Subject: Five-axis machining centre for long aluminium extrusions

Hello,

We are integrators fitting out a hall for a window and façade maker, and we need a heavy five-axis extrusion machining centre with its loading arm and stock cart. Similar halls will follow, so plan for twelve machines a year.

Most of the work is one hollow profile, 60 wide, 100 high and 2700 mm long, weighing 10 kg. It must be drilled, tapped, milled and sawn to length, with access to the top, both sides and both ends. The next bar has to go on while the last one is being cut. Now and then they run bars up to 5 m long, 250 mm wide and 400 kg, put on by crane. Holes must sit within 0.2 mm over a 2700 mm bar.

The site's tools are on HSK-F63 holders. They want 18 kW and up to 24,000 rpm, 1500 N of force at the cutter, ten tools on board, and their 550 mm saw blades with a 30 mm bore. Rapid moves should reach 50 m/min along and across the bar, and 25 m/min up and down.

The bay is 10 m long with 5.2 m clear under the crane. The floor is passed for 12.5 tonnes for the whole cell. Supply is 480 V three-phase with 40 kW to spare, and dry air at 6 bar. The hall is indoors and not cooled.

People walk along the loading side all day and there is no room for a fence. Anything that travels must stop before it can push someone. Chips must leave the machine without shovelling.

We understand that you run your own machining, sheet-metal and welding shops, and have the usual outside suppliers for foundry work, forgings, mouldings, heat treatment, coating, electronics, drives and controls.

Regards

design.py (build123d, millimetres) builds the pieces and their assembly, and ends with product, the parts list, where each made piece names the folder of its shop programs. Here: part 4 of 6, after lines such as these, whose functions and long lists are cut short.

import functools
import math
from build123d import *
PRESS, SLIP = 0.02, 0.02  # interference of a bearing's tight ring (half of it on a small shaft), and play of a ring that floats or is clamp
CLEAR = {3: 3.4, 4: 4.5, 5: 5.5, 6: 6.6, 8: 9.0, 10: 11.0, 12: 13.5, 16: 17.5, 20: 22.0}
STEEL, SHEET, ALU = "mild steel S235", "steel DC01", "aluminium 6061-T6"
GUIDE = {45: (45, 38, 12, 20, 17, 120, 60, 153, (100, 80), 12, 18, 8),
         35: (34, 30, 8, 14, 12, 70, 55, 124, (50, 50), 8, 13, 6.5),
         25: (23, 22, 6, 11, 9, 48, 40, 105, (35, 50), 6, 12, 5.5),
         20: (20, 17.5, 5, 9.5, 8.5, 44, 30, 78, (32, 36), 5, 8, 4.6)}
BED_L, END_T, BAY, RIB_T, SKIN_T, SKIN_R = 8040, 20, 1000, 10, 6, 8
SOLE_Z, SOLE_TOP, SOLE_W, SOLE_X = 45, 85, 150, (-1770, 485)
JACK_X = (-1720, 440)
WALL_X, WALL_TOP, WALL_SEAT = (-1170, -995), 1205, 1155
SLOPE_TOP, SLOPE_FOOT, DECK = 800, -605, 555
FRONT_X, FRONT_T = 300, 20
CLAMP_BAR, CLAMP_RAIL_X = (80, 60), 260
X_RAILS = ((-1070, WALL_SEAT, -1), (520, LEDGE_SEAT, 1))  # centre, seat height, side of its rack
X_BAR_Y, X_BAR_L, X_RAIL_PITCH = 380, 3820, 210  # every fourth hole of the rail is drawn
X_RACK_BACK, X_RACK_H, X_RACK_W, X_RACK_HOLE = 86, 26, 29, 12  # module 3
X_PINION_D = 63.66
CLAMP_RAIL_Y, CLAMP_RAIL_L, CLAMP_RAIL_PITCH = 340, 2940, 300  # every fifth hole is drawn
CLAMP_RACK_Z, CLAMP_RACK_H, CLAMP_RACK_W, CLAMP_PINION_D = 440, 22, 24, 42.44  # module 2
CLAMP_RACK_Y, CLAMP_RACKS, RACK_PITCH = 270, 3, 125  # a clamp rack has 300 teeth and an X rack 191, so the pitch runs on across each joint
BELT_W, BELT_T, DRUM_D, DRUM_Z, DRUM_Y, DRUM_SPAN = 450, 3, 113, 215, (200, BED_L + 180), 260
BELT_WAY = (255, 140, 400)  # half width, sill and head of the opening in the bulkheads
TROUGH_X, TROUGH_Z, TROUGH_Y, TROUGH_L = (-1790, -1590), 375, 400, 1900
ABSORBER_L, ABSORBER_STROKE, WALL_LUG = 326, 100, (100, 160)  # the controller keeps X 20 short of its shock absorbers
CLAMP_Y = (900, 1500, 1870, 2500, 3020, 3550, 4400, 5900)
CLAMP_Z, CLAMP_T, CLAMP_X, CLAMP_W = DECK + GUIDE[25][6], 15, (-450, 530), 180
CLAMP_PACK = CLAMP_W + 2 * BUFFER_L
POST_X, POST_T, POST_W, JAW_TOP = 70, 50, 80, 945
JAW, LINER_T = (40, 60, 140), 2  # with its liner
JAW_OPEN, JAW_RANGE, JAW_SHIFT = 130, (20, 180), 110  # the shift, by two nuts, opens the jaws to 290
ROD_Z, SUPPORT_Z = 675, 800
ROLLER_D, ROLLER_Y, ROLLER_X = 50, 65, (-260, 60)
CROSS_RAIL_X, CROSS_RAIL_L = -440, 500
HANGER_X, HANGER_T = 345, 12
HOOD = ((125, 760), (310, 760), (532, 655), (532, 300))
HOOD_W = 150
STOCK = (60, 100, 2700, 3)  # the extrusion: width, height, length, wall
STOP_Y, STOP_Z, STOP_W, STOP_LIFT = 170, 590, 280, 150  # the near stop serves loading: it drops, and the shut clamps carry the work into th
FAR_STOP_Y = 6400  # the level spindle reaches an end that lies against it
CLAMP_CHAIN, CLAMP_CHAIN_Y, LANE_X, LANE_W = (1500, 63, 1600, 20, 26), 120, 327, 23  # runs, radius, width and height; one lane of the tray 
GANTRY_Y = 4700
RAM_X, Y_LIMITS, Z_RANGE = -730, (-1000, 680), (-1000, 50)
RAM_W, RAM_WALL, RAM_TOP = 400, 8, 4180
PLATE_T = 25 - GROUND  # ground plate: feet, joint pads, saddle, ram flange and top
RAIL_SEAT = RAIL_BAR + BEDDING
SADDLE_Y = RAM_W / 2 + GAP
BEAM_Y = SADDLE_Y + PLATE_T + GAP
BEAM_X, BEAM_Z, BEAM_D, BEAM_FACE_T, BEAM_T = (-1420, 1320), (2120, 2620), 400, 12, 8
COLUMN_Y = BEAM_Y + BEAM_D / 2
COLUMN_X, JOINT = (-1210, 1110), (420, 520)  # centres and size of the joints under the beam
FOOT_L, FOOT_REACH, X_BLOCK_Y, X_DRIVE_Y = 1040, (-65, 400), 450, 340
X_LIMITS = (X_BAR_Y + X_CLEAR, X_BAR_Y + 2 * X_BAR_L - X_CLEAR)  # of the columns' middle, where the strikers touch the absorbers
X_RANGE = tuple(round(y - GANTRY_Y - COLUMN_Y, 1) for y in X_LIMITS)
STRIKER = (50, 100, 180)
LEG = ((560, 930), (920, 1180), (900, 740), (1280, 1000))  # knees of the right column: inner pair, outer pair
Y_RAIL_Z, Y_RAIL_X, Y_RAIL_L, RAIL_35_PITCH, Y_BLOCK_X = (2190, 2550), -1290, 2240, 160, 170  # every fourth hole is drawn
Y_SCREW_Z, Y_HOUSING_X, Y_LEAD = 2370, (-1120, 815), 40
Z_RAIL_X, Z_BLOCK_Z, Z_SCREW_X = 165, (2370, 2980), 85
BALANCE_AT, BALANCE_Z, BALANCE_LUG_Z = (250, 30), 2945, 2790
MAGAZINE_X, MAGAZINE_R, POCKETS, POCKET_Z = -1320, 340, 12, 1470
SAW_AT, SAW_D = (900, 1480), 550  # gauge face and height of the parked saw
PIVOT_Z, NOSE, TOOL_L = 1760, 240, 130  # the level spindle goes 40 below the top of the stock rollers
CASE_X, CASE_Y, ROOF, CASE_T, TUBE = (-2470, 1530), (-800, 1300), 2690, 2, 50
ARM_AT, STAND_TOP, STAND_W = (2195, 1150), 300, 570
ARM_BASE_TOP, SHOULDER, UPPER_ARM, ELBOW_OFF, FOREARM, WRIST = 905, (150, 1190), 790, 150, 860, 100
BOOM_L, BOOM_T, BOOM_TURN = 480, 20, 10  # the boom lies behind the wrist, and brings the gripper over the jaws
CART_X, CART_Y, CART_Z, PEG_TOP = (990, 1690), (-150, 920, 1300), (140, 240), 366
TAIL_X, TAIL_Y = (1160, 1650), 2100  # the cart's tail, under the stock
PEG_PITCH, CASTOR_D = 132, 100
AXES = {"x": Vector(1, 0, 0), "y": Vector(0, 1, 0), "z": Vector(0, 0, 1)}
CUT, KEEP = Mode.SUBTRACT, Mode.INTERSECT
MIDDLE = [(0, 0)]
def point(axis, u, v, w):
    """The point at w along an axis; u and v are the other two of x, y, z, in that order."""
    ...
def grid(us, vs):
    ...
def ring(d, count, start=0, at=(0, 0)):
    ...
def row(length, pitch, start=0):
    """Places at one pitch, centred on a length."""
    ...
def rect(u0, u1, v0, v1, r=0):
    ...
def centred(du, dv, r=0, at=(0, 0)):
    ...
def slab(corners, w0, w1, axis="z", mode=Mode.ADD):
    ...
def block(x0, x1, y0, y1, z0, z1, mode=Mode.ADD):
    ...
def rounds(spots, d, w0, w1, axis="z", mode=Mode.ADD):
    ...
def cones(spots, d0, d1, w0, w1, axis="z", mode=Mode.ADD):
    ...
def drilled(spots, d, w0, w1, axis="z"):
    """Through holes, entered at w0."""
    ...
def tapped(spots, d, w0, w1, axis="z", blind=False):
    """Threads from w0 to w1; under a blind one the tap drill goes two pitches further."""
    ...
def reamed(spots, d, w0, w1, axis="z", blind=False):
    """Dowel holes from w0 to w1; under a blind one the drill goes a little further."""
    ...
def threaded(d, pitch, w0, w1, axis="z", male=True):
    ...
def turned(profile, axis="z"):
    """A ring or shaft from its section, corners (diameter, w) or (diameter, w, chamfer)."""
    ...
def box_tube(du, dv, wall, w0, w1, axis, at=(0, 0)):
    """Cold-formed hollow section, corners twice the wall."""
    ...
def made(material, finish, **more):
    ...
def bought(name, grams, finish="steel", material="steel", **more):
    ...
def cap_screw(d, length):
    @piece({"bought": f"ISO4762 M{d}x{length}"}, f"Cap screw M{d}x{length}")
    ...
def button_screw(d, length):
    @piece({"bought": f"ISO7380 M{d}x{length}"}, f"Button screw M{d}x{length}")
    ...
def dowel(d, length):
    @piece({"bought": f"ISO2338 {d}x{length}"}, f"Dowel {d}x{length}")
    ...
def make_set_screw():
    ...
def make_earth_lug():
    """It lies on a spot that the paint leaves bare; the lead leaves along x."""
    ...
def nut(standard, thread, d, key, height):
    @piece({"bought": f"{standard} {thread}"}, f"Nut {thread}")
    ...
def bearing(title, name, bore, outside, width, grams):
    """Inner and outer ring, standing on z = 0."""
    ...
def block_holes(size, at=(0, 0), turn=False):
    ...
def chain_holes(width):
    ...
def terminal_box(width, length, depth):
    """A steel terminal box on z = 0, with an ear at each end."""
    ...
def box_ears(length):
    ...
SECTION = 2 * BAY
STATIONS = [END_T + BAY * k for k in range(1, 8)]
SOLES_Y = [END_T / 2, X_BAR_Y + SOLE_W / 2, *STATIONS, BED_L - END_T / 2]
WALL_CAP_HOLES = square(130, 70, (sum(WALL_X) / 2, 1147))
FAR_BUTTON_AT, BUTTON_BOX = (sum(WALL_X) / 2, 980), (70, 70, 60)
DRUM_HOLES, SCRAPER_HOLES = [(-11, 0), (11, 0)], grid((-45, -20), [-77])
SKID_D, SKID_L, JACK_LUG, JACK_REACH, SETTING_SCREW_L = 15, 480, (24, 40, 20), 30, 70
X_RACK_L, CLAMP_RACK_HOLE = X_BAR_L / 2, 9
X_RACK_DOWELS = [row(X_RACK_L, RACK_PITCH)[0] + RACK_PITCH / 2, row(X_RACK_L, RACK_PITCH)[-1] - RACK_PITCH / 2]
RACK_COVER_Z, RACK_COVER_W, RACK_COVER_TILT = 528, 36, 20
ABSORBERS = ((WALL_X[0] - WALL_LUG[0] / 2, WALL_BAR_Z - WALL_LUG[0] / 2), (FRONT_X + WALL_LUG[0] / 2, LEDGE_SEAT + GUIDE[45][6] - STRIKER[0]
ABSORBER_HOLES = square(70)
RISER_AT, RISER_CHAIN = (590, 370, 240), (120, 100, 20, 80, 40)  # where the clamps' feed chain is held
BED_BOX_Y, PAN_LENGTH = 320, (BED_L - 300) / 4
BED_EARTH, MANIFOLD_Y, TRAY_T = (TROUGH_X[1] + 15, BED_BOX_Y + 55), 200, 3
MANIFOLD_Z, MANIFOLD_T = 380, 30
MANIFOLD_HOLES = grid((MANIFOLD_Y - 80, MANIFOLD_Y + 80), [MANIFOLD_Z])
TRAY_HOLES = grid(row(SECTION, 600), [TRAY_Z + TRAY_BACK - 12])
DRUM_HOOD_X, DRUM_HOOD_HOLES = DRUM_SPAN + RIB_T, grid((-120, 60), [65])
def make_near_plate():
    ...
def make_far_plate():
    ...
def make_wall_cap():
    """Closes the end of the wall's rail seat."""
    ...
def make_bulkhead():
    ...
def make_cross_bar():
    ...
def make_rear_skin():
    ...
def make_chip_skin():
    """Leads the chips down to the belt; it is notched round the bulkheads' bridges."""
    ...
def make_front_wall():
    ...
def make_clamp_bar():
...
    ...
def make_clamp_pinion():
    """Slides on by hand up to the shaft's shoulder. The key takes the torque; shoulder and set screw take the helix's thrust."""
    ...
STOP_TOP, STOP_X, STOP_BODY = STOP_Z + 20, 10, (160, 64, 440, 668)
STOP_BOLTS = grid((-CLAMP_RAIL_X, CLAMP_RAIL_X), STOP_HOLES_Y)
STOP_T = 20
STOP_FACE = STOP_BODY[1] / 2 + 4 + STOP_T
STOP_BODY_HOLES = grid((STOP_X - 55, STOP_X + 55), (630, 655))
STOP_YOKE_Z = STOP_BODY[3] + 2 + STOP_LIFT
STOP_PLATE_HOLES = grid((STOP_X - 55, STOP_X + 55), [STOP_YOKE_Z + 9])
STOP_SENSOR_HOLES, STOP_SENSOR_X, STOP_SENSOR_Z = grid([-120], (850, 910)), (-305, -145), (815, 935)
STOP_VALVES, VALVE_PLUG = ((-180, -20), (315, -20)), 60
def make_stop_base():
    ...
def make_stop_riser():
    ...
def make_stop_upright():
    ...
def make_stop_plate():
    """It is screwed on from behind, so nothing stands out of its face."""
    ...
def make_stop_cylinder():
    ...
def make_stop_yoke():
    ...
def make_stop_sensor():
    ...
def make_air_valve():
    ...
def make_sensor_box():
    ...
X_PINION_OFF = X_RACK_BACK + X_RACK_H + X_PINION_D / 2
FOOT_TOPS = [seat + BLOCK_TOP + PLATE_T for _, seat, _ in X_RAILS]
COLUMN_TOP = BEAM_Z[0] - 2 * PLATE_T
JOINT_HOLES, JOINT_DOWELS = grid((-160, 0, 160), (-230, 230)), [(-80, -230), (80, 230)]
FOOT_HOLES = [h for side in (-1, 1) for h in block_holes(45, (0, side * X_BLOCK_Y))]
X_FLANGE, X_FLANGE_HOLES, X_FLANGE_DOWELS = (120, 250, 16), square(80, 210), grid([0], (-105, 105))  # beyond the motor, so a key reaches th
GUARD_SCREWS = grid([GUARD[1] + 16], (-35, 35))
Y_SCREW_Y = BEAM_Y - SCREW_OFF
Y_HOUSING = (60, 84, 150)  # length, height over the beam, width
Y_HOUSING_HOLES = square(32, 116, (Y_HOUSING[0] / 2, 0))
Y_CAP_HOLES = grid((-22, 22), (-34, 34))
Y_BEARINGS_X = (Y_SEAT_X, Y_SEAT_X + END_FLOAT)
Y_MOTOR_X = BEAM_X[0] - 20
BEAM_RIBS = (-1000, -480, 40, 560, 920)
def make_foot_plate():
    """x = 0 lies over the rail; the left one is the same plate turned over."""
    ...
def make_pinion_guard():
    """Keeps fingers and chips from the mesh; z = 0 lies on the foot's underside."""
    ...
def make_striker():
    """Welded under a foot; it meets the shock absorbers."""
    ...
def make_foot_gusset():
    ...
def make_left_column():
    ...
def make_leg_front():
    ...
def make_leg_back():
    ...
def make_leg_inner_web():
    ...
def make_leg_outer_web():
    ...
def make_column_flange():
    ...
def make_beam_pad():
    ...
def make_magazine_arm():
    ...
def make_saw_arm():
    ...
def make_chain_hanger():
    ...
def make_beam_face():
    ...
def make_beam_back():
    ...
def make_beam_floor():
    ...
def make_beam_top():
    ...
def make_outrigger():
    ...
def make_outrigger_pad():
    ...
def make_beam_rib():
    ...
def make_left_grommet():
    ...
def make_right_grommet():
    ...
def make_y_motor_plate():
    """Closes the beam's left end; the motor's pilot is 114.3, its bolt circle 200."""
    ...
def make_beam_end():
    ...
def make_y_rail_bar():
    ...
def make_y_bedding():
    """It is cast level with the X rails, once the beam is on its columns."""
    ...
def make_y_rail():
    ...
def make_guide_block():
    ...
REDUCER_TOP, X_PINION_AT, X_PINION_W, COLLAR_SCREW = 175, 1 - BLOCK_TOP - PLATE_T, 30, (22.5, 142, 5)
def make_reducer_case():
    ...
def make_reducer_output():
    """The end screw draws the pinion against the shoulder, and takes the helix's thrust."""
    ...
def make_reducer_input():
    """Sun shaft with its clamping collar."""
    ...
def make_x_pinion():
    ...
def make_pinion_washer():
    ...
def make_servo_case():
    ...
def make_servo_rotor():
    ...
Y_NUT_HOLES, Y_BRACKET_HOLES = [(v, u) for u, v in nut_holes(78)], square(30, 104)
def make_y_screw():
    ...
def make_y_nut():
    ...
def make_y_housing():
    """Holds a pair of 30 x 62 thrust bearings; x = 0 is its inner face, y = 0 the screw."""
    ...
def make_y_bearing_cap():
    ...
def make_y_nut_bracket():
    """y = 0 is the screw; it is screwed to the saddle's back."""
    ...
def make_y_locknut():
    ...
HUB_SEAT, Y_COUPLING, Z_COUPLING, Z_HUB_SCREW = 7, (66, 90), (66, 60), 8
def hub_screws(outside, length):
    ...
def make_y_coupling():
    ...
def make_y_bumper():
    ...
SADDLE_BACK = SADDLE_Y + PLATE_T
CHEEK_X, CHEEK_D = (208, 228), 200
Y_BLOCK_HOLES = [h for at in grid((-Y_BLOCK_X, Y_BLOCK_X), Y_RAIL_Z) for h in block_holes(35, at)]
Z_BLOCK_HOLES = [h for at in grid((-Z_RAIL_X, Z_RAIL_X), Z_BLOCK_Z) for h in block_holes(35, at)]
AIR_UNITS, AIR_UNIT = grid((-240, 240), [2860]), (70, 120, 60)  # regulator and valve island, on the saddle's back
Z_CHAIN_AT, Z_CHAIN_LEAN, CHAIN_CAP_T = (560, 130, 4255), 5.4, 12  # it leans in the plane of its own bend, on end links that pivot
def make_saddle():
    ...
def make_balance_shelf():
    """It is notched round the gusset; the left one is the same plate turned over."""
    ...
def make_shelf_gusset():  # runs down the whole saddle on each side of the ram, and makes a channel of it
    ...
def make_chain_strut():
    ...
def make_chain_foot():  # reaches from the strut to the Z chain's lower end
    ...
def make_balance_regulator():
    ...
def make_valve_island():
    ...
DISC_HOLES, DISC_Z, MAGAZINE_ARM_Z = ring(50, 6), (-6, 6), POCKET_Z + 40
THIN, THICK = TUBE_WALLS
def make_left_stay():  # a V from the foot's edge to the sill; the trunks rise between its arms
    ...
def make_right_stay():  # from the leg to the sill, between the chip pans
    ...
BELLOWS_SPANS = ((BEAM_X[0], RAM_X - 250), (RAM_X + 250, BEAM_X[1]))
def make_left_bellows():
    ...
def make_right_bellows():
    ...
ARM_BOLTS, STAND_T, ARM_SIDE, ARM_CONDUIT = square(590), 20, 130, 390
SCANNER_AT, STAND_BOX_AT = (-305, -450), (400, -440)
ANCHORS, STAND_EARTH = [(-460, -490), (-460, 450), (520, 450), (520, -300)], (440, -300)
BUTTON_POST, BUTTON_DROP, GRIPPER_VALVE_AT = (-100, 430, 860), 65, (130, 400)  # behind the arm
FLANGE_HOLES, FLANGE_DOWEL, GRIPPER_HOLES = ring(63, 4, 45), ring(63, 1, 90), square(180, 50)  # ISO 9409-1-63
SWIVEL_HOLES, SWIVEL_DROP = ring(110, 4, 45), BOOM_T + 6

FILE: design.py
@made(ALU, "aluminium")
def make_boom():  # from the flange along y
    with BuildPart() as p:
        slab([(-45, -45, 30), (45, -45, 30), (70, BOOM_L + 70, 50), (-70, BOOM_L + 70, 50)], -BOOM_T, 0)
        rounds([(0, BOOM_L)], 84, -BOOM_T, 0, mode=CUT)
        drilled(FLANGE_HOLES + [(u, BOOM_L + v) for u, v in SWIVEL_HOLES], CLEAR[6], -BOOM_T, 0)
        reamed(FLANGE_DOWEL, 6, 0, -BOOM_T)
    return p.part


HAND_SWIVEL = "rotary servo actuator 128 x 78, strain wave 100:1, 24 Nm, 200 V 0.25 kW, with 24 V brake and absolute encoder"


@bought(HAND_SWIVEL, 2000, "#c9b8a8 paint", "aluminium")
def make_hand_swivel_case():  # turns the gripper back by what J1 and J6 turn the boom, so the profile stays along the bed
    with BuildPart() as p:
        turned([(80.2, 0), (128, 0, 1), (128, 40, 2), (112, 40), (112, 78, 4), (0, 78), (0, 35.1), (90.2, 35.1), (90.2, 14.9), (80.2, 14.9)])
        tapped(SWIVEL_HOLES, 6, 0, 12)
    return p.part


@bought(HAND_SWIVEL, 800)
def make_hand_swivel_output():
    with BuildPart() as p:
        turned([(0, -SWIVEL_DROP), (80, -SWIVEL_DROP, 1), (80, 15), (90, 15), (90, 35), (0, 35)])
        tapped(FLANGE_HOLES, 6, -SWIVEL_DROP, 12 - SWIVEL_DROP)
    return p.part


@made(ALU, "aluminium")
def make_gripper_plate():
    with BuildPart() as p:
        slab(centred(230, 90, 12), -15, 0)
        drilled(FLANGE_HOLES, CLEAR[6], -15, 0)
        drilled(GRIPPER_HOLES, CLEAR[8], 0, -15)
    return p.part


GRIPPER = "parallel gripper with air cylinder 40 x 40, one jaw fixed, 750 N, with a 300 N closing spring, pilot check valve and reed switch"
GRIPPER_H, FINGER_T, FINGER_W, PAD_T, GRIP_Z = 110, 15, 200, 6, (-160, -215)  # GRIP_Z: the profile's top, and the fingers' tips
HAND_DROP = WRIST + SWIVEL_DROP + 15 - GRIP_Z[0] + STOCK[1]  # from the wrist's centre to the profile's underside
FINGER_HOLES = grid((-15, 15), [-GRIPPER_H - 22])


@bought(GRIPPER, 3600, "#c9b8a8 paint", "aluminium")
def make_gripper_body():
    jaw = STOCK[0] / 2 + PAD_T + FINGER_T
    with BuildPart() as p:
        slab(centred(220, 80, 8), -GRIPPER_H, 0)
        slab(centred(70, 70, 8), -8, 0, mode=CUT)
        block(-jaw - 25, -jaw, -28, 28, -GRIPPER_H - 40, -GRIPPER_H)
        block(jaw - 23.5, 110, -20.05, 20.05, -GRIPPER_H + 10, -GRIPPER_H + 30.1, CUT)
        block(jaw - 23.5, 110, -10.05, 10.05, -GRIPPER_H, -GRIPPER_H + 10, CUT)
        tapped(GRIPPER_HOLES, 8, 0, -18)
        drilled(FINGER_HOLES, CLEAR[6], -jaw - 25, -jaw, "x")
    return p.part


@bought(GRIPPER, 600, "#c9b8a8 paint")
def make_gripper_jaw():
    jaw = STOCK[0] / 2 + PAD_T + FINGER_T
    with BuildPart() as p:
        block(jaw - 20, jaw + 25, -20, 20, 10.05 - GRIPPER_H, 30 - GRIPPER_H)
        block(jaw, jaw + 25, -10, 10, -GRIPPER_H - 1, 11 - GRIPPER_H)
        block(jaw, jaw + 25, -28, 28, -GRIPPER_H - 40, -GRIPPER_H - 1)
        drilled(FINGER_HOLES, CLEAR[6], jaw + 25, jaw, "x")
    return p.part


@made(ALU, "aluminium")
def make_gripper_finger():
    half, (top, tip) = FINGER_W / 2, GRIP_Z
    with BuildPart() as p:
        slab([(-28, -GRIPPER_H - 4), (-half, top, 10), (-half, tip, 10), (half, tip, 10), (half, top, 10), (28, -GRIPPER_H - 4)], 0, FINGER_T, "x")
        tapped(FINGER_HOLES, 6, 0, FINGER_T, "x")
    return p.part


@made("rubber NBR", "black rubber")
def make_finger_pad():
    with BuildPart() as p:
        slab(rect(5 - FINGER_W / 2, FINGER_W / 2 - 5, GRIP_Z[1] + 3, GRIP_Z[0] - 3, 6), 0, PAD_T, "x")
    return p.part


@made(STEEL, "#26252a paint")
def make_stand_floor():
    with BuildPart() as p:
        slab(rect(-510, 555, -540, 500, 20), 0, STAND_T)
        drilled(ANCHORS, CLEAR[20], STAND_T, 0)  # for four resin anchors M20, which belong to the floor and are left out
        tapped([(x + v, y) for (x, y), length in ((SCANNER_AT, 110), (STAND_BOX_AT, 230), (GRIPPER_VALVE_AT, 90)) for _, v in box_ears(length)] + [STAND_EARTH], 6, STAND_T, 0)
    return p.part


@made(STEEL, "#3d3b49 paint")
def make_stand_wall():
    with BuildPart() as p:
        block(-STAND_W / 2, STAND_W / 2 - 12, -STAND_W / 2, 12 - STAND_W / 2, STAND_T, STAND_TOP - 25)
    return p.part


@made(STEEL, "#3d3b49 paint")
def make_stand_top():
    with BuildPart() as p:
        slab(centred(680, 680, 30), STAND_TOP - 25, STAND_TOP)
        rounds(MIDDLE, 300, STAND_TOP - 25, STAND_TOP, mode=CUT)
        tapped(ARM_BOLTS, 20, STAND_TOP, STAND_TOP - 25)
    return p.part


@made(STEEL, "#3d3b49 paint")
def make_button_post():  # holds the loading place's stop button
    x, y, top = BUTTON_POST
    with BuildPart() as p:
        box_tube(TUBE, TUBE, THICK, STAND_T, top, "z", (x, y))
        tapped([(x, top - BUTTON_DROP + v) for _, v in box_ears(BUTTON_BOX[1])], 6, y + TUBE / 2, y + TUBE / 2 - THICK, "y")
    return p.part


@bought("safety laser scanner 24 V 6 W", 1300, "#3a2c14 plastic", "PC")
def make_scanner():
    with BuildPart() as p:
        slab(centred(130, 110, 15), 0, 60)
        slab(centred(40, 160, 6), 0, 4)
        cones(MIDDLE, 80, 106, 60, 115)
        rounds(MIDDLE, 110, 115, 150)
        drilled(box_ears(110), CLEAR[6], 4, 0)
    return p.part


@bought("connector box of the arm, 480 V 16 A", 3000, "#a6a6b2 paint")
def make_stand_box():
    with BuildPart() as p:
        add(terminal_box(140, 230, 150))
        rounds([(0, 20)], 26, 150, 185)  # gland of the arm's feed
    return p.part


CART_TUBE = (50, CART_Z[1] - CART_Z[0])
CASTORS = [grid((x0 + 45, x1 - 45), [y]) for (x0, x1), y in ((CART_X, CART_Y[0] + 20), (TAIL_X, TAIL_Y - 20))]
PEGS_X = [sum(CART_X) / 2 + PEG_PITCH * (k - 2.5) for k in range(6)]
CART_GREY = "#2f2d34 paint"


def cart_cross(span):
    with BuildPart() as p:
        box_tube(*CART_TUBE, 3, *span, "x", (0, sum(CART_Z) / 2))
    return p.part


@made(STEEL, CART_GREY)
def make_cart_cross_tube():
    return cart_cross(CART_X)


@made(STEEL, CART_GREY)
def make_cart_tail_bar():
    return cart_cross(TAIL_X)


def cart_side(y0, y1):
    with BuildPart() as p:
        box_tube(*CART_TUBE, 3, y0 + CART_TUBE[0] / 2, y1 - CART_TUBE[0] / 2, "y", (0, sum(CART_Z) / 2))
    return p.part


@made(STEEL, CART_GREY)
def make_cart_long_tube():
    return cart_side(*CART_Y[:2])


@made(STEEL, CART_GREY)
def make_cart_short_tube():
    return cart_side(*CART_Y[1:])


@made(STEEL, CART_GREY)
def make_cart_tail_tube():
    return cart_side(CART_Y[2], TAIL_Y)


@made(STEEL, CART_GREY)
def make_cart_peg():
    with BuildPart() as p:
        box_tube(35, 35, 2, CART_Z[1], PEG_TOP, "z")
    return p.part


@made(STEEL, CART_GREY)
def make_castor_plate():
    with BuildPart() as p:
        slab(centred(90, 90, 8), CART_Z[0] - 12, CART_Z[0])
        tapped(MIDDLE, 12, CART_Z[0] - 12, CART_Z[0])
    return p.part


CASTOR, TRAIL = "swivel castor 100 with brake and M12 stem", 35


@bought(CASTOR, 450, "zinc steel")
def make_castor_fork():
    top, axle = CART_Z[0] - 12, CASTOR_D / 2
    with BuildPart() as p:
        rounds(MIDDLE, 12, top, top + 12)
        rounds(MIDDLE, 70, top - 20, top)
        for side in (-1, 1):
            slab([(-28, top - 18), (-TRAIL - 22, axle - 12, 12), (12 - TRAIL, axle - 22, 12), (28, top - 18)], side * 17, side * 20, "y")
        rounds([(-TRAIL, axle)], 12, -20, 20, "y")
        threaded(12, 1.75, top, top + 12)
    return p.part


@bought(CASTOR, 300, "black rubber", "rubber NR")
def make_castor_wheel():
    with BuildPart() as p:
        turned([(12.1, -16), (CASTOR_D, -16, 5), (CASTOR_D, 16, 5), (12.1, 16)], "y")
    return p.part


# ======== putting it together ========

UP, DOWN, RIGHT, LEFT, AWAY, NEAR = (0, 0, 1), (0, 0, -1), (1, 0, 0), (-1, 0, 0), (0, 1, 0), (0, -1, 0)
HOME = Location()
SIDE_CUT = {"X": 300, "Y": JAW_FACE + NOSE + TOOL_L - RAM_X + 1, "C": 90, "A": 90}  # the head beside the work, where the ram goes lowest
PLACES, BODIES, JOINS, JOINTS, COUPLES, DRIVES, STOPS, CABLES = {}, {"bed": []}, [], [], [], [], [], []
NOTED = {"mounted": [], "slings": [], "tools": [], "carries": []}


def stand(at, up=UP, along=None):
    """A place whose z is up and whose y is along."""
    up = Vector(up)
    along = Vector(along or (AWAY if abs(up.Y) < 0.9 else UP))
    return Plane(at, x_dir=along.cross(up), z_dir=up).location


def numbers(v):
    return [round(c, 4) + 0.0 for c in v]

class Bench:
    """Pieces that are built up together: notes each copy's place, its body and its step."""

    def __init__(self, body, frame=HOME, steps=None):
        self.body, self.frame, self.steps = body, frame, [] if steps is None else steps

    def on(self, body=None, place=HOME):
        return Bench(body or self.body, self.frame * place, self.steps)

    def aside(self, body=None, place=HOME):
        return Bench(body or self.body, self.frame * place)

    def spot(self, at):
        return numbers((self.frame * Pos(at)).position)

    def way(self, v):
        return numbers(((self.frame * Pos(v)).position - self.frame.position).normalized())

    def copy(self, make, place, body=None):
        PLACES.setdefault(make.title, []).append(self.frame * place)
        name = f"{make.title}-{len(PLACES[make.title])}"
        BODIES.setdefault(body or self.body, []).append(name)
        return name

    def step(self, names, way=UP, far=150, **more):
        self.steps.append({"put": names, **({"from": self.way(way), "travel": far} if self.steps and not more else more)})
        return names

    def many(self, make, places, way=UP, far=150, body=None, **joins):
        names = self.step([self.copy(make, place, body) for place in places], way, far)
        for kind, others in joins.items():
            JOINS.extend([name, other, kind] for name in names for other in ([others] if isinstance(others, str) else others))
        return names

    def put(self, make, place=HOME, way=UP, far=150, body=None, **joins):
        return self.many(make, [place], way, far, body, **joins)[0]

    def unit(self, parts, way=UP, far=150):
        """The parts of one bought unit, each (piece, place, body), in one step."""
        return self.step([self.copy(*part) for part in parts], way, far)

    def screws(self, make, spots, w, axis, side, far=None):
        """Screws whose heads bear at w and look to that side of the axis."""
        up = AXES[axis] * side
        return self.many(make, [stand(point(axis, u, v, w), up) for u, v in spots], up, far or int(make.title.rpartition("x")[2]) + 5)

    def lift_in(self, make, places, inward):
        """Pieces that come up through the enclosure's open bottom, and go on from inside."""
        clear = Vector(self.way(inward)) * 150
        return self.step([self.copy(make, place) for place in places], path=[numbers(clear), numbers(clear - (0, 0, 2000))])

    def take(self, other, name, way=UP, far=300, **more):
        self.steps.append({"group": name, "steps": other.steps})
        self.step(["@" + name], way, far, **more)

    def joint(self, name, kind, moves, at, axis, span=None, **more):
        JOINTS.append({"name": name, "type": kind, "on": self.body, "moves": moves, "at": self.spot(at), "axis": self.way(axis), **({"range": list(span)} if span else {}), **more})


def join(kind, name, *others):
    JOINS.extend([name, other, kind] for other in others)


def drive(joint, by, rated, peak, speed, brake=False):
    DRIVES.append({"joint": joint, "by": list(by), "rated": rated, "peak": peak, "speed": speed, "brake": brake})


def geared(follows, driver, ratio, between):
    COUPLES.append({"follows": follows, "drive": driver, "ratio": round(ratio, 5), "between": list(between), "unit": True})


def pour(b, make, place, *bars):
    """Epoxy bedding, spread on its bars and struck off."""
    b.on(place=place).put(make, far=20, glue=bars)


def lay_rail(b, make, size, length, pitch, place, screw_length):
    name = b.put(make, place, ((place * Pos(UP)).position - place.position), 60)
    b.on(place=place).screws(cap_screw(GUIDE[size][2], screw_length), grid([0], row(length, pitch)), GUIDE[size][1] - GUIDE[size][4], "z", 1)
    return name


def lay_rack(b, make, length, width, hole, screw, screw_length, place):
    at = b.on(place=place)
    name = at.put(make, far=40)
    at.screws(cap_screw(screw, screw_length), grid([hole], row(length, RACK_PITCH)), width - screw - 1, "z", 1)
    return name


def fit_setting_screw(b, tip):
    at = b.on(place=tip)
    at.put(nut("ISO4032", "M10", 10, 16, 8.4), Pos(0, 0, JACK_REACH + JACK_LUG[2]), far=20)
    at.put(make_setting_screw, Pos(0, 0, SETTING_SCREW_L), far=SETTING_SCREW_L + 5)


def fix_box(b, make, length, place, ear=4, screw_length=10):
    at = b.on(place=place)
    name = at.put(make, far=30)
    at.screws(cap_screw(6, screw_length), box_ears(length), ear, "z", 1)
    return name


def fit_earth(b, place):
    at = b.on(place=place)
    at.put(make_earth_lug, far=20)
    at.screws(button_screw(6, 8), MIDDLE, 2, "z", 1)


def fit_bearing(b, rings, place, bodies, way, inner_on=None, outer_in=None, far=60):
    names = b.unit([(rings[0], place, bodies[0]), (rings[1], place, bodies[1])], way, far)
    for name, seat in zip(names, (inner_on, outer_in)):
        if seat:
            join("press", name, seat)
    return names


def fit_chain(b, make, width, place, screw_length):
    at = b.on(place=place)
    name = at.step([at.copy(make, HOME)], in_place="threaded")[0]
    at.screws(button_screw(6, screw_length), chain_holes(width), 6, "z", 1)
    return name


def absorber_places(x, z):
    reach = STRIKER[1] / 2 + ABSORBER_L
    return [stand((x, X_LIMITS[0] - reach, z), AWAY), stand((x, X_LIMITS[1] + reach, z), NEAR)]


def build_bed(shop):
    pads = shop.many(make_jack_pad, [Pos(x, y, 0) for y in SOLES_Y for x in JACK_X])
    NOTED["mounted"] += pads
    b = shop.aside()
    soles = b.many(make_cross_bar, [Pos(0, y, 0) for y in SOLES_Y])
    walls = [b.put(make_near_plate, weld=soles[0]), *b.many(make_bulkhead, [Pos(0, y, 0) for y in STATIONS]), b.put(make_far_plate, Pos(0, BED_L - END_T, 0), weld=soles[-1])]
    for wall, sole in zip(walls[1:-1], soles[2:-1]):
        join("weld", wall, sole)
    for wall, y in zip(walls[1:], SOLES_Y[2:]):
        b.put(make_belt_skid, Pos(0, y, BELT_WAY[1] + SKID_D / 2), far=30, weld=wall)
    for k in range(4):
        b.put(make_belt_pan, Pos(0, BED_L - (4 - k) * PAN_LENGTH, 0), AWAY, (4 - k) * PAN_LENGTH + 50, weld=walls[2 * k + 1:2 * k + 3])
    take_ups = [stand((side * (DRUM_SPAN - JACK_LUG[0] / 2), DRUM_Y[1] - 20, DRUM_Z), NEAR, UP) for side in (-1, 1)]
    for side, tip in enumerate(take_ups):
        for y, wall in zip(DRUM_Y, (walls[0], walls[-1])):
            bracket = b.put(make_drum_bracket, Pos((-DRUM_SPAN - RIB_T, DRUM_SPAN)[side], y, DRUM_Z), AWAY, 30, weld=wall)
        b.put(make_jack_lug, tip, (RIGHT, LEFT)[side], 30, weld=bracket)
    fronts, rears = [], []
    for k in range(4):
        at, ribs = Pos(0, END_T + k * SECTION, 0), walls[2 * k:2 * k + 3]
        fronts.append(b.put(make_front_wall, at, RIGHT, weld=ribs + [soles[1]] * (k == 0)))
        rears.append(b.put(make_rear_skin, at, (-1, 0, 0.3), weld=ribs + [soles[1]] * (k == 0)))
        b.put(make_chip_skin, at, weld=ribs)
    clamp_bars = {}
    for side in (-1, 1):
        near = b.put(make_clamp_bar, Pos(side * CLAMP_RAIL_X, 0, 0), weld=walls[:5] + fronts[:2] * (side > 0))
        clamp_bars[side] = [near, b.put(make_far_clamp_bar, Pos(side * CLAMP_RAIL_X, 0, 0), weld=[near, *walls[4:]] + fronts[2:] * (side > 0))]
    for k in range(CLAMP_RACKS):
        place = Pos(FRONT_X, CLAMP_RACK_Y + k * SECTION, RACK_COVER_Z) * Rot(0, RACK_COVER_TILT, 0)
        b.put(make_rack_cover, place, RIGHT, 30, weld=clamp_bars[1][k // 2:k + 1])
    b.put(make_wall_filler, weld=[walls[0], rears[0]])
    tubes = [b.put(make_ledge_tube, way=RIGHT, weld=soles[1:6])]
    tubes.append(b.put(make_far_ledge_tube, way=RIGHT, weld=soles[5:] + tubes))
    wall_bars, ledge_bars = [], []
    for k in range(2):
        at = Pos(0, X_BAR_Y + k * X_BAR_L, 0)
        wall_bars.append(b.put(make_wall_bar, at, weld=(rears[:3], rears[2:])[k] + wall_bars))
        ledge_bars.append(b.put(make_ledge_bar, at, weld=tubes[k:] + ledge_bars))  # the bars' butt welds are dressed flush
    for (x, z), skins, way in zip(ABSORBERS, (rears, fronts), (LEFT, RIGHT)):
        for place, skin in zip(absorber_places(x, z), (skins[0], skins[-1])):
            b.put(make_wall_lug, place, way, 30, weld=skin)
    for k, y in enumerate((X_BAR_Y - RIB_T, X_BAR_Y + 2 * X_BAR_L)):
        cap = b.put(make_ledge_cap, Pos(0, y, 0), RIGHT, weld=tubes[k])
        if k == 0:
            b.put(make_riser_shelf, weld=cap)
    for k in range(4):
        y = TROUGH_Y + k * TROUGH_L
        homes = [y + 350, y + TROUGH_L - 450]
        brackets = [b.put(make_trough_bracket, Pos(0, home, 0), LEFT, weld=rears[int((home - END_T) // SECTION)]) for home in homes]
        trough = b.put(make_chain_trough, Pos(0, y, 0), weld=brackets)
        if k == 0:
            b.put(make_box_plate, way=DOWN, far=30, weld=trough)
    jacks = [(x, y) for y in SOLES_Y for x in JACK_X]
    jack_nut = nut("ISO4032", "M20", 20, 30, 18)
    b.many(jack_nut, [Pos(x, y, SOLE_TOP) for x, y in jacks], far=25)
    for screw, pad in zip(b.many(make_jack_screw, [Pos(x, y, 125) for x, y in jacks], far=115), pads):
        join("rests", screw, pad)
    drums = []
    for y, body, shaft, shell, way in zip(DRUM_Y, ("idler", "drum"), (make_idler_shaft, make_drum_motor_shaft), (make_idler_shell, make_drum_motor_shell), (DOWN, UP)):
        drums.append(b.unit([(shaft, Pos(0, y, DRUM_Z), "bed"), (shell, Pos(0, y, DRUM_Z), body)], way, 300))
        for side in (-1, 1):
            b.screws(cap_screw(8, 25), [(y + v, DRUM_Z + u) for u, v in DRUM_HOLES], side * (DRUM_SPAN + RIB_T), "x", side)
        b.joint(body, "hinge", body, (0, y, DRUM_Z), RIGHT)
    shop.take(b, "bed frame")
    belt = shop.copy(make_chip_belt, Pos(0, DRUM_Y[0], DRUM_Z))
    shop.step([belt], in_place="threaded")
    COUPLES.append({"follows": "idler", "drive": "drum", "between": [drums[0][1], drums[1][1]], "belt": belt})
    drive("drum", drums[1], 95, 170, 200)
    for tip in take_ups:
        fit_setting_screw(shop, tip)
    shop.put(make_belt_scraper, Pos(0, DRUM_Y[1], DRUM_Z), DOWN, 60)
    for side in (-1, 1):
        shop.screws(cap_screw(6, 20), [(DRUM_Y[1] + u, DRUM_Z + v) for u, v in SCRAPER_HOLES], side * (DRUM_SPAN + RIB_T), "x", side)
    shop.put(make_drum_hood, Pos(0, DRUM_Y[1], 0), far=300)
    for side in (-1, 1):
        shop.screws(button_screw(6, 12), [(DRUM_Y[1] + u, DRUM_Z + v) for u, v in DRUM_HOOD_HOLES], side * (DRUM_HOOD_X + CASE_T), "x", side)
    for y, way in ((-12, NEAR), (BED_L, AWAY)):
        shop.put(make_wall_cap, Pos(0, y, 0), way, 30)
        shop.screws(cap_screw(12, 30), WALL_CAP_HOLES, y + 12 * (y > 0), "y", way[1])
    racks = {"left": [], "right": [], "clamp": []}
    for (x, seat, side), name, bars in zip(X_RAILS, racks, (wall_bars, ledge_bars)):
        turn = Rot(0, 0, 90 - 90 * side)
        for k, bar in enumerate(bars):
            pour(shop, make_x_bedding, Pos(x, X_BAR_Y + (k + (side < 0)) * X_BAR_L, seat) * turn, bar)
        lay_rail(shop, make_x_rail, 45, X_BAR_L, X_RAIL_PITCH, Pos(x, X_BAR_Y + X_BAR_L, seat), 40)
        for y in (GANTRY_Y + COLUMN_Y + X_BLOCK_Y, GANTRY_Y + COLUMN_Y - X_BLOCK_Y):
            shop.put(make_x_block, Pos(x, y, seat), NEAR, round(y - X_BAR_Y - X_BAR_L + 150), "gantry")
        lay_rail(shop, make_x_rail, 45, X_BAR_L, X_RAIL_PITCH, Pos(x, X_BAR_Y, seat), 40)
        for k in range(4):
            place = Pos(x + side * X_RACK_BACK, X_BAR_Y + (k + (side < 0)) * X_RACK_L, seat) * turn
            racks[name].append(lay_rack(shop, make_x_rack, X_RACK_L, X_RACK_W, X_RACK_HOLE, 8, 35, place))
            shop.many(dowel(8, 45), [place * Pos(X_RACK_HOLE, y, X_RACK_W - 45) for y in X_RACK_DOWELS], far=50, press=[racks[name][-1], bars[k // 2]])
    for side in (-1, 1):
        for k in range(2):
            place = Pos(side * CLAMP_RAIL_X, CLAMP_RAIL_Y + k * CLAMP_RAIL_L, DECK)
            pour(shop, make_clamp_bedding, place, *clamp_bars[side][:k + 1])
            lay_rail(shop, make_clamp_rail, 25, CLAMP_RAIL_L, CLAMP_RAIL_PITCH, place, 25)
    for k in range(CLAMP_RACKS):
        place = stand((FRONT_X, CLAMP_RACK_Y + (k + 1) * SECTION, CLAMP_RACK_Z), RIGHT, NEAR)
        racks["clamp"].append(lay_rack(shop, make_clamp_rack, SECTION, CLAMP_RACK_W, CLAMP_RACK_HOLE, 6, 25, place))
    fix_box(shop, make_bed_box, 200, stand((sum(TROUGH_X) / 2, BED_BOX_Y, TROUGH_Z), UP, RIGHT))
    fit_earth(shop, stand((*BED_EARTH, TROUGH_Z), UP, LEFT))
    shop.put(make_manifold, way=RIGHT, far=40)
    shop.screws(cap_screw(6, 45), MANIFOLD_HOLES, FRONT_X + MANIFOLD_T, "x", 1)
    fix_box(shop, make_button_box, BUTTON_BOX[1], stand(point("y", *FAR_BUTTON_AT, BED_L), AWAY, UP), screw_length=20)
    fit_chain(shop, make_riser_chain, 80, stand(RISER_AT, UP, NEAR), 16)
    return racks


def build_trays(shop):
    """They slide in from the far end, once the right column is screwed to its blocks under them."""
    for k in range(4):
        y = END_T + k * SECTION
        b = shop.aside(place=Pos(0, y, 0))
        tray = b.put(make_cable_tray)
        b.many(make_tray_divider, [Pos(LANE_X + LANE_W * j, 0, 0) for j in range(len(LANES_X) + 1)], far=60, weld=tray)
        shop.take(b, f"tray {k + 1}", AWAY, BED_L - y + 350)
        shop.screws(cap_screw(6, 20), [(y + u, z) for u, z in TRAY_HOLES], FRONT_X + TRAY_T, "x", 1)


def clamp_range(k):
    """From the pack of clamps at one end stop to the pack at the other."""
    clear = STOP_W / 2 + CLAMP_PACK / 2
    return STOP_Y + clear + k * CLAMP_PACK - CLAMP_Y[k], FAR_STOP_Y - clear - (len(CLAMP_Y) - 1 - k) * CLAMP_PACK - CLAMP_Y[k]


def fit_jaw(b, place, way):
    b.put(make_jaw_liner, place, way, 30, glue=b.put(make_jaw, place, way, 30))


def build_clamp(shop, k, racks):
    y, name = CLAMP_Y[k], f"clamp {k + 1}"
    opening = JAW_OPEN if k < 6 else STOCK[0]
    jaw, roller, pinion = f"jaw {k + 1}", f"roller {k + 1}", f"clamp pinion {k + 1}"
    b = shop.aside(name, Pos(0, y, 0))
    base = b.put(make_clamp_base)
    b.put(make_chain_bracket, way=DOWN, far=30, weld=b.put(make_drive_hanger, way=DOWN, far=30, weld=base))
    b.many(make_roller_bracket, [Pos(ROLLER_X[0] - RIB_T, ROLLER_Y, 0), Pos(ROLLER_X[1], ROLLER_Y, 0)], far=30, weld=base)
    b.many(make_clamp_block, [Pos(side * CLAMP_RAIL_X, 0, DECK) for side in (-1, 1)], DOWN, 30)
    b.screws(button_screw(6, 25), [h for side in (-1, 1) for h in block_holes(25, (side * CLAMP_RAIL_X, 0))], CLAMP_TOP, "z", 1)
    lay_rail(b, make_cross_rail, 20, CROSS_RAIL_L, 120, stand((CROSS_RAIL_X, 0, CLAMP_TOP), UP, RIGHT), 20)
    b.many(dowel(6, 24), [Pos(*at, CLAMP_TOP - 12) for at in POST_DOWELS], far=30, press=base)
    b.put(make_fixed_post, far=30)
    b.screws(cap_screw(8, 30), POST_SCREWS, CLAMP_Z, "z", -1)
    fit_jaw(b, Pos(POST_X, 0, 0) * Rot(0, 0, 180), LEFT)
    b.screws(cap_screw(8, 65), JAW_SCREWS, POST_X + POST_T, "x", 1)
    face = JAW_FACE - opening - JAW[0]
    cylinder = b.unit([(make_jaw_cylinder, stand((POST_X + POST_T, 0, ROD_Z), RIGHT, NEAR), name), (make_jaw_rod, stand((face, 0, ROD_Z), RIGHT), jaw)], RIGHT, 460)
    b.screws(cap_screw(8, 65), CYLINDER_SCREWS, POST_X, "x", -1)
    s, thin = b.aside(jaw, Pos(face, 0, 0)), nut("ISO4035", "M16x1.5", 16, 24, 8)
    s.put(make_jaw_slider)
    s.put(make_slider_foot, way=DOWN, far=30)
    s.screws(cap_screw(8, 25), SLIDER_SCREWS, SLIDER_Z, "z", -1)
    s.many(make_cross_block, [stand((x, 0, CLAMP_TOP), UP, RIGHT) for x in SLIDER_BLOCKS], DOWN, 30)
    s.screws(cap_screw(5, 16), SLIDER_BLOCK_HOLES, SLIDER_TOP, "z", 1)
    fit_jaw(s, HOME, RIGHT)
    s.screws(cap_screw(8, 65), JAW_SCREWS, -POST_T, "x", -1)
    b.put(thin, stand((face, 0, ROD_Z), RIGHT), LEFT, 200, jaw)
    b.take(s, f"slider {k + 1}", LEFT, 550)
    b.put(thin, stand((face - POST_T, 0, ROD_Z), LEFT), LEFT, 140, jaw)
    r, rings = b.aside(place=stand((ROLLER_X[0], ROLLER_Y, ROLLER_Z), RIGHT)), bearing("Roller bearing", "BEARING 6002", 15, 32, 9, 30)
    tube = r.put(make_stock_roller, body=roller)
    r.put(make_roller_axle, far=ROLLER_SPAN + 10)
    for z, way in ((ROLLER_GAP, DOWN), (ROLLER_SPAN - ROLLER_GAP - 9, UP)):
        fit_bearing(r, rings, Pos(0, 0, z), (name, roller), way, None, tube, 30)
    b.take(r, f"roller set {k + 1}", AWAY, 100)
    for x, side in ((ROLLER_X[0] - RIB_T, -1), (ROLLER_X[1] + RIB_T, 1)):
        b.screws(cap_screw(8, 20), [(ROLLER_Y, ROLLER_Z)], x, "x", side)
    flange = Pos(HANGER_X + HANGER_T, 0, CLAMP_PINION_Z)
    shaft = flange * stand((0, 0, 0), RIGHT, NEAR)
    motor = b.unit([(make_clamp_gearmotor, flange, name), (make_clamp_output, shaft, pinion), (make_encoder_cap, flange * stand((GEARMOTOR_X, -215, 0), NEAR), name)], RIGHT, 80)
    b.screws(cap_screw(6, 20), [(u, CLAMP_PINION_Z + v) for u, v in GEARMOTOR_HOLES], HANGER_X + HANGER_T + 10, "x", 1)
    gear = b.put(make_clamp_pinion, shaft * Pos(0, 0, CLAMP_PINION_AT), LEFT, 60, pinion)
    b.on(pinion, shaft).put(make_set_screw, stand((0, (SLIP - PINION_HUB[0]) / 2, CLAMP_PINION_AT + CLAMP_RACK_W + PINION_HUB[1] / 2), NEAR), NEAR, 120)
    for side in (-1, 1):
        b.put(make_clamp_buffer, stand(point("y", *CLAMP_BUFFER_AT, side * CLAMP_W / 2), (0, side, 0)), (0, side, 0), 20)
    shop.take(b, name + " carriage", AWAY, BED_L - y + 300)
    on = shop.on(name, Pos(0, y, 0))
    on.step([on.copy(make_clamp_chain, Pos(LANES_X[k], CLAMP_CHAIN_Y, CLAMP_CHAIN_Z))], in_place="threaded")
    on.screws(button_screw(4, 12), [(LANES_X[k], CLAMP_CHAIN_Y + v) for _, v in CLAMP_CHAIN_HOLES], BRACKET_Z[1], "z", 1)
    h = on.aside()
    hood = h.put(make_clamp_hood)
    h.many(make_hood_cheek, [Pos(0, -HOOD_W / 2, 0), Pos(0, HOOD_W / 2 - 2, 0)], (-1, 0, -1), 60, weld=hood)
    on.take(h, f"hood {k + 1}", (0.2, 0, 1), 200)
    on.screws(button_screw(6, 12), HOOD_SCREWS, HOOD[-1][0], "x", 1)
    others = {f"clamp {j + 1}": clamp_range(j)[j > k] for j in range(len(CLAMP_Y)) if j != k}
    shop.joint(name, "slide", name, (0, y, DECK), AWAY, clamp_range(k), after=others)
    b.joint(jaw, "slide", jaw, (face, 0, ROD_Z), RIGHT, (opening - JAW_RANGE[1], opening - JAW_RANGE[0]))
    b.joint(roller, "hinge", roller, (ROLLER_X[0], ROLLER_Y, ROLLER_Z), RIGHT)
    b.joint(pinion, "hinge", pinion, (HANGER_X, 0, CLAMP_PINION_Z), RIGHT)
    geared(pinion, name, -360 / (math.pi * CLAMP_PINION_D), (gear, racks["clamp"][int((y - CLAMP_RACK_Y) // SECTION)]))
    drive(name, motor[:2], 1050, 3000, 400, True)
    drive(jaw, cylinder, 1680, 1680, 200)
    return tube


def build_end_stop(shop, name, frame):
    b = shop.on(place=frame)
    b.many(make_stop_riser, [Pos(side * CLAMP_RAIL_X, 0, 0) for side in (-1, 1)], far=40)
    s = b.aside()
    base = s.put(make_stop_base)
    s.put(make_stop_upright, far=30, weld=base)
    for make, (x, y) in zip((make_sensor_box, make_air_valve), STOP_VALVES):
        fix_box(s, make, 90, Pos(x, y, STOP_TOP), screw_length=20)
    cylinder = s.unit([(make_stop_cylinder, HOME, "bed"), (make_stop_yoke, HOME, name)], far=250)
    s.screws(cap_screw(8, 25), STOP_BODY_HOLES, -STOP_BODY[1] / 2 - 12, "y", -1)
    s.put(make_stop_plate, way=AWAY, far=30, body=name)
    s.on(name).screws(cap_screw(8, 70), STOP_PLATE_HOLES, 12 - STOP_BODY[1] / 2, "y", -1)
    s.put(make_stop_sensor, way=NEAR, far=40, body=name)
    s.on(name).screws(cap_screw(6, 20), STOP_SENSOR_HOLES, STOP_FACE - STOP_T - 4, "y", -1)
    b.take(s, name + " set", far=200)
    b.screws(cap_screw(10, 75), STOP_BOLTS, STOP_TOP, "z", 1)
    b.joint(name, "slide", name, (STOP_X, 0, STOP_YOKE_Z), UP, (-STOP_LIFT, 0))
    drive(name, cylinder, 750, 750, 300)

def build_column(g, side, racks):
    """Foot, column and X drive of one side; g stands on the gantry's frame."""
    x, seat, way = X_RAILS[side]
    name, top = ("left", "right")[side], FOOT_TOPS[side]
    b = g.aside(place=Pos(0, COLUMN_Y, 0))
    foot = b.put(make_foot_plate, Pos(x, 0, top - PLATE_T) if way > 0 else Pos(x, 0, top) * Rot(0, 180, 0))
    if side == 0:
        walls = front = back = [b.put(make_left_column, weld=foot)]
        b.put(make_magazine_arm, Pos(MAGAZINE_X, -COLUMN_Y, MAGAZINE_ARM_Z), NEAR, 30, weld=walls)
        b.put(make_chain_hanger, Pos(0, -COLUMN_Y, 0), (-1, 0, 1), 30, weld=foot)
        b.put(make_left_stay, Pos(0, -COLUMN_Y, 0), LEFT, 30, weld=foot)
    else:
        front = [b.put(make_leg_front, Pos(0, -BEAM_D / 2, 0), weld=foot)]
        webs = [b.put(web, way=AWAY, far=50, weld=[foot, *front]) for web in (make_leg_inner_web, make_leg_outer_web)]
        back = [b.put(make_leg_back, Pos(0, BEAM_D / 2 - RIB_T, 0), AWAY, 50, weld=[foot, *webs])]
        walls = front + back + webs
        b.put(make_saw_arm, Pos(SAW_AT[0] + 19.9, -COLUMN_Y, SAW_AT[1]), NEAR, 30, weld=front)
        b.put(make_right_stay, Pos(0, -COLUMN_Y, 0), RIGHT, 30, weld=webs[1])
    gusset = (x - 6, LEG[0][0])[side]
    b.put(make_foot_gusset, Pos(gusset, BEAM_D / 2, top), (0, 1, 1), 40, weld=[foot, *back])
    b.put(make_foot_gusset, Pos(gusset + 12, -BEAM_D / 2, top) * Rot(0, 0, 180), (0, -1, 1), 40, weld=[foot, *front])
    flange = b.put(make_column_flange, Pos(COLUMN_X[side], 0, COLUMN_TOP), weld=walls)
    u, w = ABSORBERS[side]
    b.put(make_striker, stand((SOLE_X[1], 0, w), RIGHT) if side else Pos(u, 0, top - PLATE_T), DOWN, 30, weld=foot)
    d = b.on(place=Pos(x + way * X_PINION_OFF, X_DRIVE_Y, top))
    tip = stand((way * X_FLANGE[0] / 2, 0, JACK_LUG[0] / 2), (way, 0, 0))
    d.put(make_jack_lug, tip, far=30, weld=foot)
    pinion, rotor = f"X pinion {name}", f"X rotor {name}"
    reducer = d.unit([(make_reducer_case, HOME, "gantry"), (make_reducer_output, HOME, pinion), (make_reducer_input, HOME, rotor)], far=120)
    d.screws(cap_screw(12, 35), X_FLANGE_HOLES, X_FLANGE[2], "z", 1)
    fit_setting_screw(d, tip)
    gear = d.put(make_x_pinion, Pos(0, 0, X_PINION_AT), DOWN, 40, pinion, press=reducer[1])
    d.put(make_pinion_washer, Pos(0, 0, X_PINION_AT - 5), DOWN, 20, pinion)
    d.on(pinion).screws(cap_screw(12, 25), MIDDLE, X_PINION_AT - 5, "z", -1)
    motor = d.unit([(make_servo_case, Pos(0, 0, REDUCER_TOP), "gantry"), (make_servo_rotor, Pos(0, 0, REDUCER_TOP), rotor)], far=100)
    join("clamp", reducer[2], motor[1])
    d.screws(cap_screw(12, 35), ring(200, 4, 45), REDUCER_TOP + 15, "z", 1, 300)
    d.on(rotor).screws(cap_screw(5, 16), [COLLAR_SCREW[:2]], COLLAR_SCREW[2], "y", 1, 120)
    g.take(b, name + " column", path=[[way * 5, 0, 0], [way * 5, 0, 40], [way * 600, 0, 40]])
    for holes in (FOOT_HOLES[:4], FOOT_HOLES[4:]):
        g.screws(cap_screw(12, 40), [(x + u, COLUMN_Y + v) for u, v in holes], top, "z", 1)
    in_mesh = Pos(x + way * X_PINION_OFF, COLUMN_Y + X_DRIVE_Y, top + X_FLANGE[2] - 35)
    g.many(dowel(10, 35), [in_mesh * Pos(*at, 0) for at in X_FLANGE_DOWELS], far=60, press=[reducer[0], foot])
    under_foot = g.on(place=Pos(x + way * X_PINION_OFF, COLUMN_Y + X_DRIVE_Y, top - PLATE_T) * Rot(0, 0, 90 - 90 * way))
    under_foot.step([under_foot.copy(make_pinion_guard, HOME)], path=[[way * 80, 0, 0], [way * 80, 600, 0]])
    under_foot.screws(button_screw(6, 12), GUARD_SCREWS, -CASE_T, "z", -1, 100)
    for body in (pinion, rotor):
        d.joint(body, "hinge", body, (0, 0, 0), UP)
    under = int((GANTRY_Y + COLUMN_Y + X_DRIVE_Y - X_BAR_Y) // X_RACK_L)
    geared(pinion, "X", way * 360 / (math.pi * X_PINION_D), (gear, racks[name][under]))
    geared(rotor, pinion, 10, (reducer[2], reducer[1]))
    return motor, flange


def build_x_axis(shop, g, racks):
    motors, flanges = zip(*[build_column(g, side, racks) for side in (0, 1)])
    for spot, (_, _, way) in zip(ABSORBERS, X_RAILS):
        for place, along in zip(absorber_places(*spot), (ABSORBER_L + 15, -ABSORBER_L - 15)):
            shop.put(make_buffer, place, (way, 0, 0), 80)
            screws = [shop.copy(cap_screw(10, 35), place * Pos(u, v, 16)) for u, v in ABSORBER_HOLES]
            shop.step(screws, path=[[0, along, 0], [way * 80, along, 0]])
    shop.joint("X", "slide", "gantry", (0, GANTRY_Y + COLUMN_Y, WALL_SEAT), AWAY, X_RANGE, after={"J1": 180})  # the arm swings out of the gantry's way
    drive("X", motors[0], 13000, 24000, 50000 / 60, True)  # held to 50 m/min, so the spring brakes can stop it within the bumpers' overtravel; the forces are those of both motors; the left one is named
    return flanges


def build_beam(g, flanges):
    b = g.aside()
    face = b.put(make_beam_face)
    floor = b.put(make_beam_floor, way=AWAY, far=50, weld=face)
    ribs = b.many(make_beam_rib, [Pos(x, 0, 0) for x in BEAM_RIBS], (0, 1, 1), 50, weld=[face, floor])
    top = b.put(make_beam_top, weld=[face, *ribs])
    back = b.put(make_beam_back, way=AWAY, far=50, weld=[floor, top])
    end = b.put(make_y_motor_plate, Pos(Y_MOTOR_X, 0, 0), LEFT, 50, weld=[face, floor, top, back])
    b.put(make_outrigger_pad, far=30, weld=b.put(make_outrigger, way=LEFT, far=50, weld=end))
    far_end = b.put(make_beam_end, Pos(BEAM_X[1], 0, 0), RIGHT, 50, weld=[face, floor, top, back])
    pads = b.many(make_beam_pad, [Pos(x, COLUMN_Y, BEAM_Z[0] - PLATE_T) for x in COLUMN_X], DOWN, 50, weld=[face, back])
    bars = b.many(make_y_rail_bar, [stand((Y_RAIL_X, BEAM_Y, z), NEAR, RIGHT) for z in Y_RAIL_Z], NEAR, 50, weld=face)
    g.take(b, "beam")
    g.screws(cap_screw(16, 45), [(x + u, COLUMN_Y + v) for x in COLUMN_X for u, v in JOINT_HOLES], COLUMN_TOP, "z", -1)
    for x, *plates in zip(COLUMN_X, flanges, pads):
        g.many(dowel(16, 45), [Pos(x + u, COLUMN_Y + v, COLUMN_TOP + 2) for u, v in JOINT_DOWELS], DOWN, 50, press=plates)
    for z, bar in zip(Y_RAIL_Z, bars):
        pour(g, make_y_bedding, stand((Y_RAIL_X, BEAM_Y - RAIL_SEAT, z), NEAR, RIGHT), bar)
    g.put(make_left_grommet, Pos(Y_MOTOR_X, 0, 0), LEFT, 50, press=end)
    g.put(make_right_grommet, Pos(BEAM_X[1], 0, 0), RIGHT, 50, press=far_end)


def build_y_axis(g):
    seat = BEAM_Y - RAIL_SEAT
    for z in Y_RAIL_Z:
        lay_rail(g, make_y_rail, 35, Y_RAIL_L, RAIL_35_PITCH, stand((Y_RAIL_X, seat, z), NEAR, RIGHT), 35)
    for x in (-Y_BLOCK_X, Y_BLOCK_X):
        g.many(make_guide_block, [stand((RAM_X + x, seat, z), NEAR, RIGHT) for z in Y_RAIL_Z], RIGHT, Y_RAIL_X + Y_RAIL_L - RAM_X - x + 70, "saddle")
    b = g.aside(place=Pos(0, Y_SCREW_Y, Y_SCREW_Z))
    screw, ball = b.unit([(make_y_screw, HOME, "Y screw"), (make_y_nut, stand((RAM_X - 30, 0, 0), LEFT), "saddle")])
    b.put(make_y_nut_bracket, Pos(RAM_X, 0, 0), RIGHT, 1700, "saddle")
    b.on("saddle").screws(cap_screw(8, 30), Y_NUT_HOLES, RAM_X - 44, "x", -1)
    rings = bearing("Y bearing", "paired angular contact thrust bearings 30 x 62 x 30", 30, 62, 30, 440)
    for x, side, pair in zip(Y_HOUSING_X, (-1, 1), Y_BEARINGS_X):
        e = b.on(place=Pos(x, 0, 0) * Rot(0, 90 - 90 * side, 0))
        e.put(make_y_bumper, stand((-5, 0, 0), LEFT), RIGHT, 300, "Y screw", press=screw)
        e.put(make_y_housing, way=RIGHT, far=260)
        fit_bearing(e, rings, stand((pair, 0, 0), RIGHT), ("Y screw", "gantry"), RIGHT, screw, far=220)
        face = pair + 30
        if side < 0:  # the pairs stand back to back; the far one has no cap, and floats as the screw warms
            e.put(make_y_bearing_cap, Pos(face, 0, 0), RIGHT, 200)
            e.screws(cap_screw(6, 20), Y_CAP_HOLES, face + RIB_T, "x", 1)
        e.put(make_y_locknut, stand((face, 0, 0), RIGHT), RIGHT, 200, "Y screw")
    g.take(b, "Y screw set", NEAR, 150)
    g.screws(cap_screw(10, 80), [(x + side * u, Y_SCREW_Z + v) for x, side in zip(Y_HOUSING_X, (-1, 1)) for u, v in Y_HOUSING_HOLES], BEAM_Y - Y_HOUSING[1] + 15, "y", -1)
    m = g.on(place=stand((Y_MOTOR_X, Y_SCREW_Y, Y_SCREW_Z), LEFT))
    c = m.on("Y screw", Pos(0, 0, -129) * Rot(0, 0, 180))
    link = c.put(make_y_coupling, far=160, clamp=screw)
    motor = m.unit([(make_servo_case, HOME, "gantry"), (make_servo_rotor, HOME, "Y screw")], far=100)
    join("clamp", link, motor[1])
    m.screws(cap_screw(12, 35), ring(200, 4, 45), 15, "z", 1)
    c.screws(cap_screw(6, 20), hub_screws(*Y_COUPLING), HUB_SEAT, "y", 1, 150)
    g.joint("Y", "slide", "saddle", (RAM_X, BEAM_Y, Y_SCREW_Z), RIGHT, [x - RAM_X for x in Y_LIMITS], after={"Z": Z_RANGE[1]})  # the ram rises to pass over the magazine
    g.joint("Y screw", "hinge", "Y screw", (Y_HOUSING_X[0], Y_SCREW_Y, Y_SCREW_Z), RIGHT)
    geared("Y screw", "Y", -360 / Y_LEAD, (screw, ball))
    drive("Y", motor, 3100, 9000, 1000, True)


def build_saddle(g):
    on = g.on("saddle", Pos(RAM_X, 0, 0))
    b = on.aside()
    plate = b.put(make_saddle)
    for side, shift, turn in ((-1, -sum(CHEEK_X), Pos(0, 0, 2 * BALANCE_Z - 20) * Rot(0, 180, 0)), (1, 0, HOME)):
        cheek = b.put(make_shelf_gusset, Pos(shift, 0, 0), NEAR, 50, weld=plate)
        b.put(make_balance_shelf, Pos(side * BALANCE_AT[0], BALANCE_AT[1], 0) * turn, (side, -1, 0), 50, weld=[plate, cheek])
    b.put(make_chain_foot, way=NEAR, far=50, weld=b.put(make_chain_strut, way=RIGHT, far=50, weld=plate))
    seat = RAM_W / 2 + RAIL_SEAT
    b.many(make_guide_block, [stand((x, seat, z), AWAY, UP) for x, z in grid((-Z_RAIL_X, Z_RAIL_X), Z_BLOCK_Z)], NEAR, 60)
    b.screws(cap_screw(8, 35), Z_BLOCK_HOLES, SADDLE_BACK, "y", 1)
    for make, (x, z) in zip((make_balance_regulator, make_valve_island), AIR_UNITS):
        fix_box(b, make, AIR_UNIT[1], stand((x, SADDLE_BACK, z), AWAY, UP), screw_length=20)
    on.take(b, "saddle set", NEAR, 200)
    on.screws(cap_screw(8, 35), Y_BLOCK_HOLES, SADDLE_Y, "y", -1)
    on.screws(cap_screw(10, 40), [(u, Y_SCREW_Z + v) for u, v in Y_BRACKET_HOLES], SADDLE_Y, "y", -1)
    for make, (x, _), end in zip((make_left_bellows, make_right_bellows), BELLOWS_SPANS, ("Y motor plate-1", "Beam end-1")):
        name = g.put(make, Pos(x, SADDLE_Y + 14, 0), NEAR, 80)
        join("glue", name, end, plate)  # hook-and-loop tape, which lets it be pulled off
        NOTED["slings"].append([name, "gantry", "saddle"])
    return on


Z_CHAIN_PLACE = Pos(Z_CHAIN_AT) * Rot(0, -Z_CHAIN_LEAN, 0) * stand((0, 0, 0), RIGHT, DOWN)
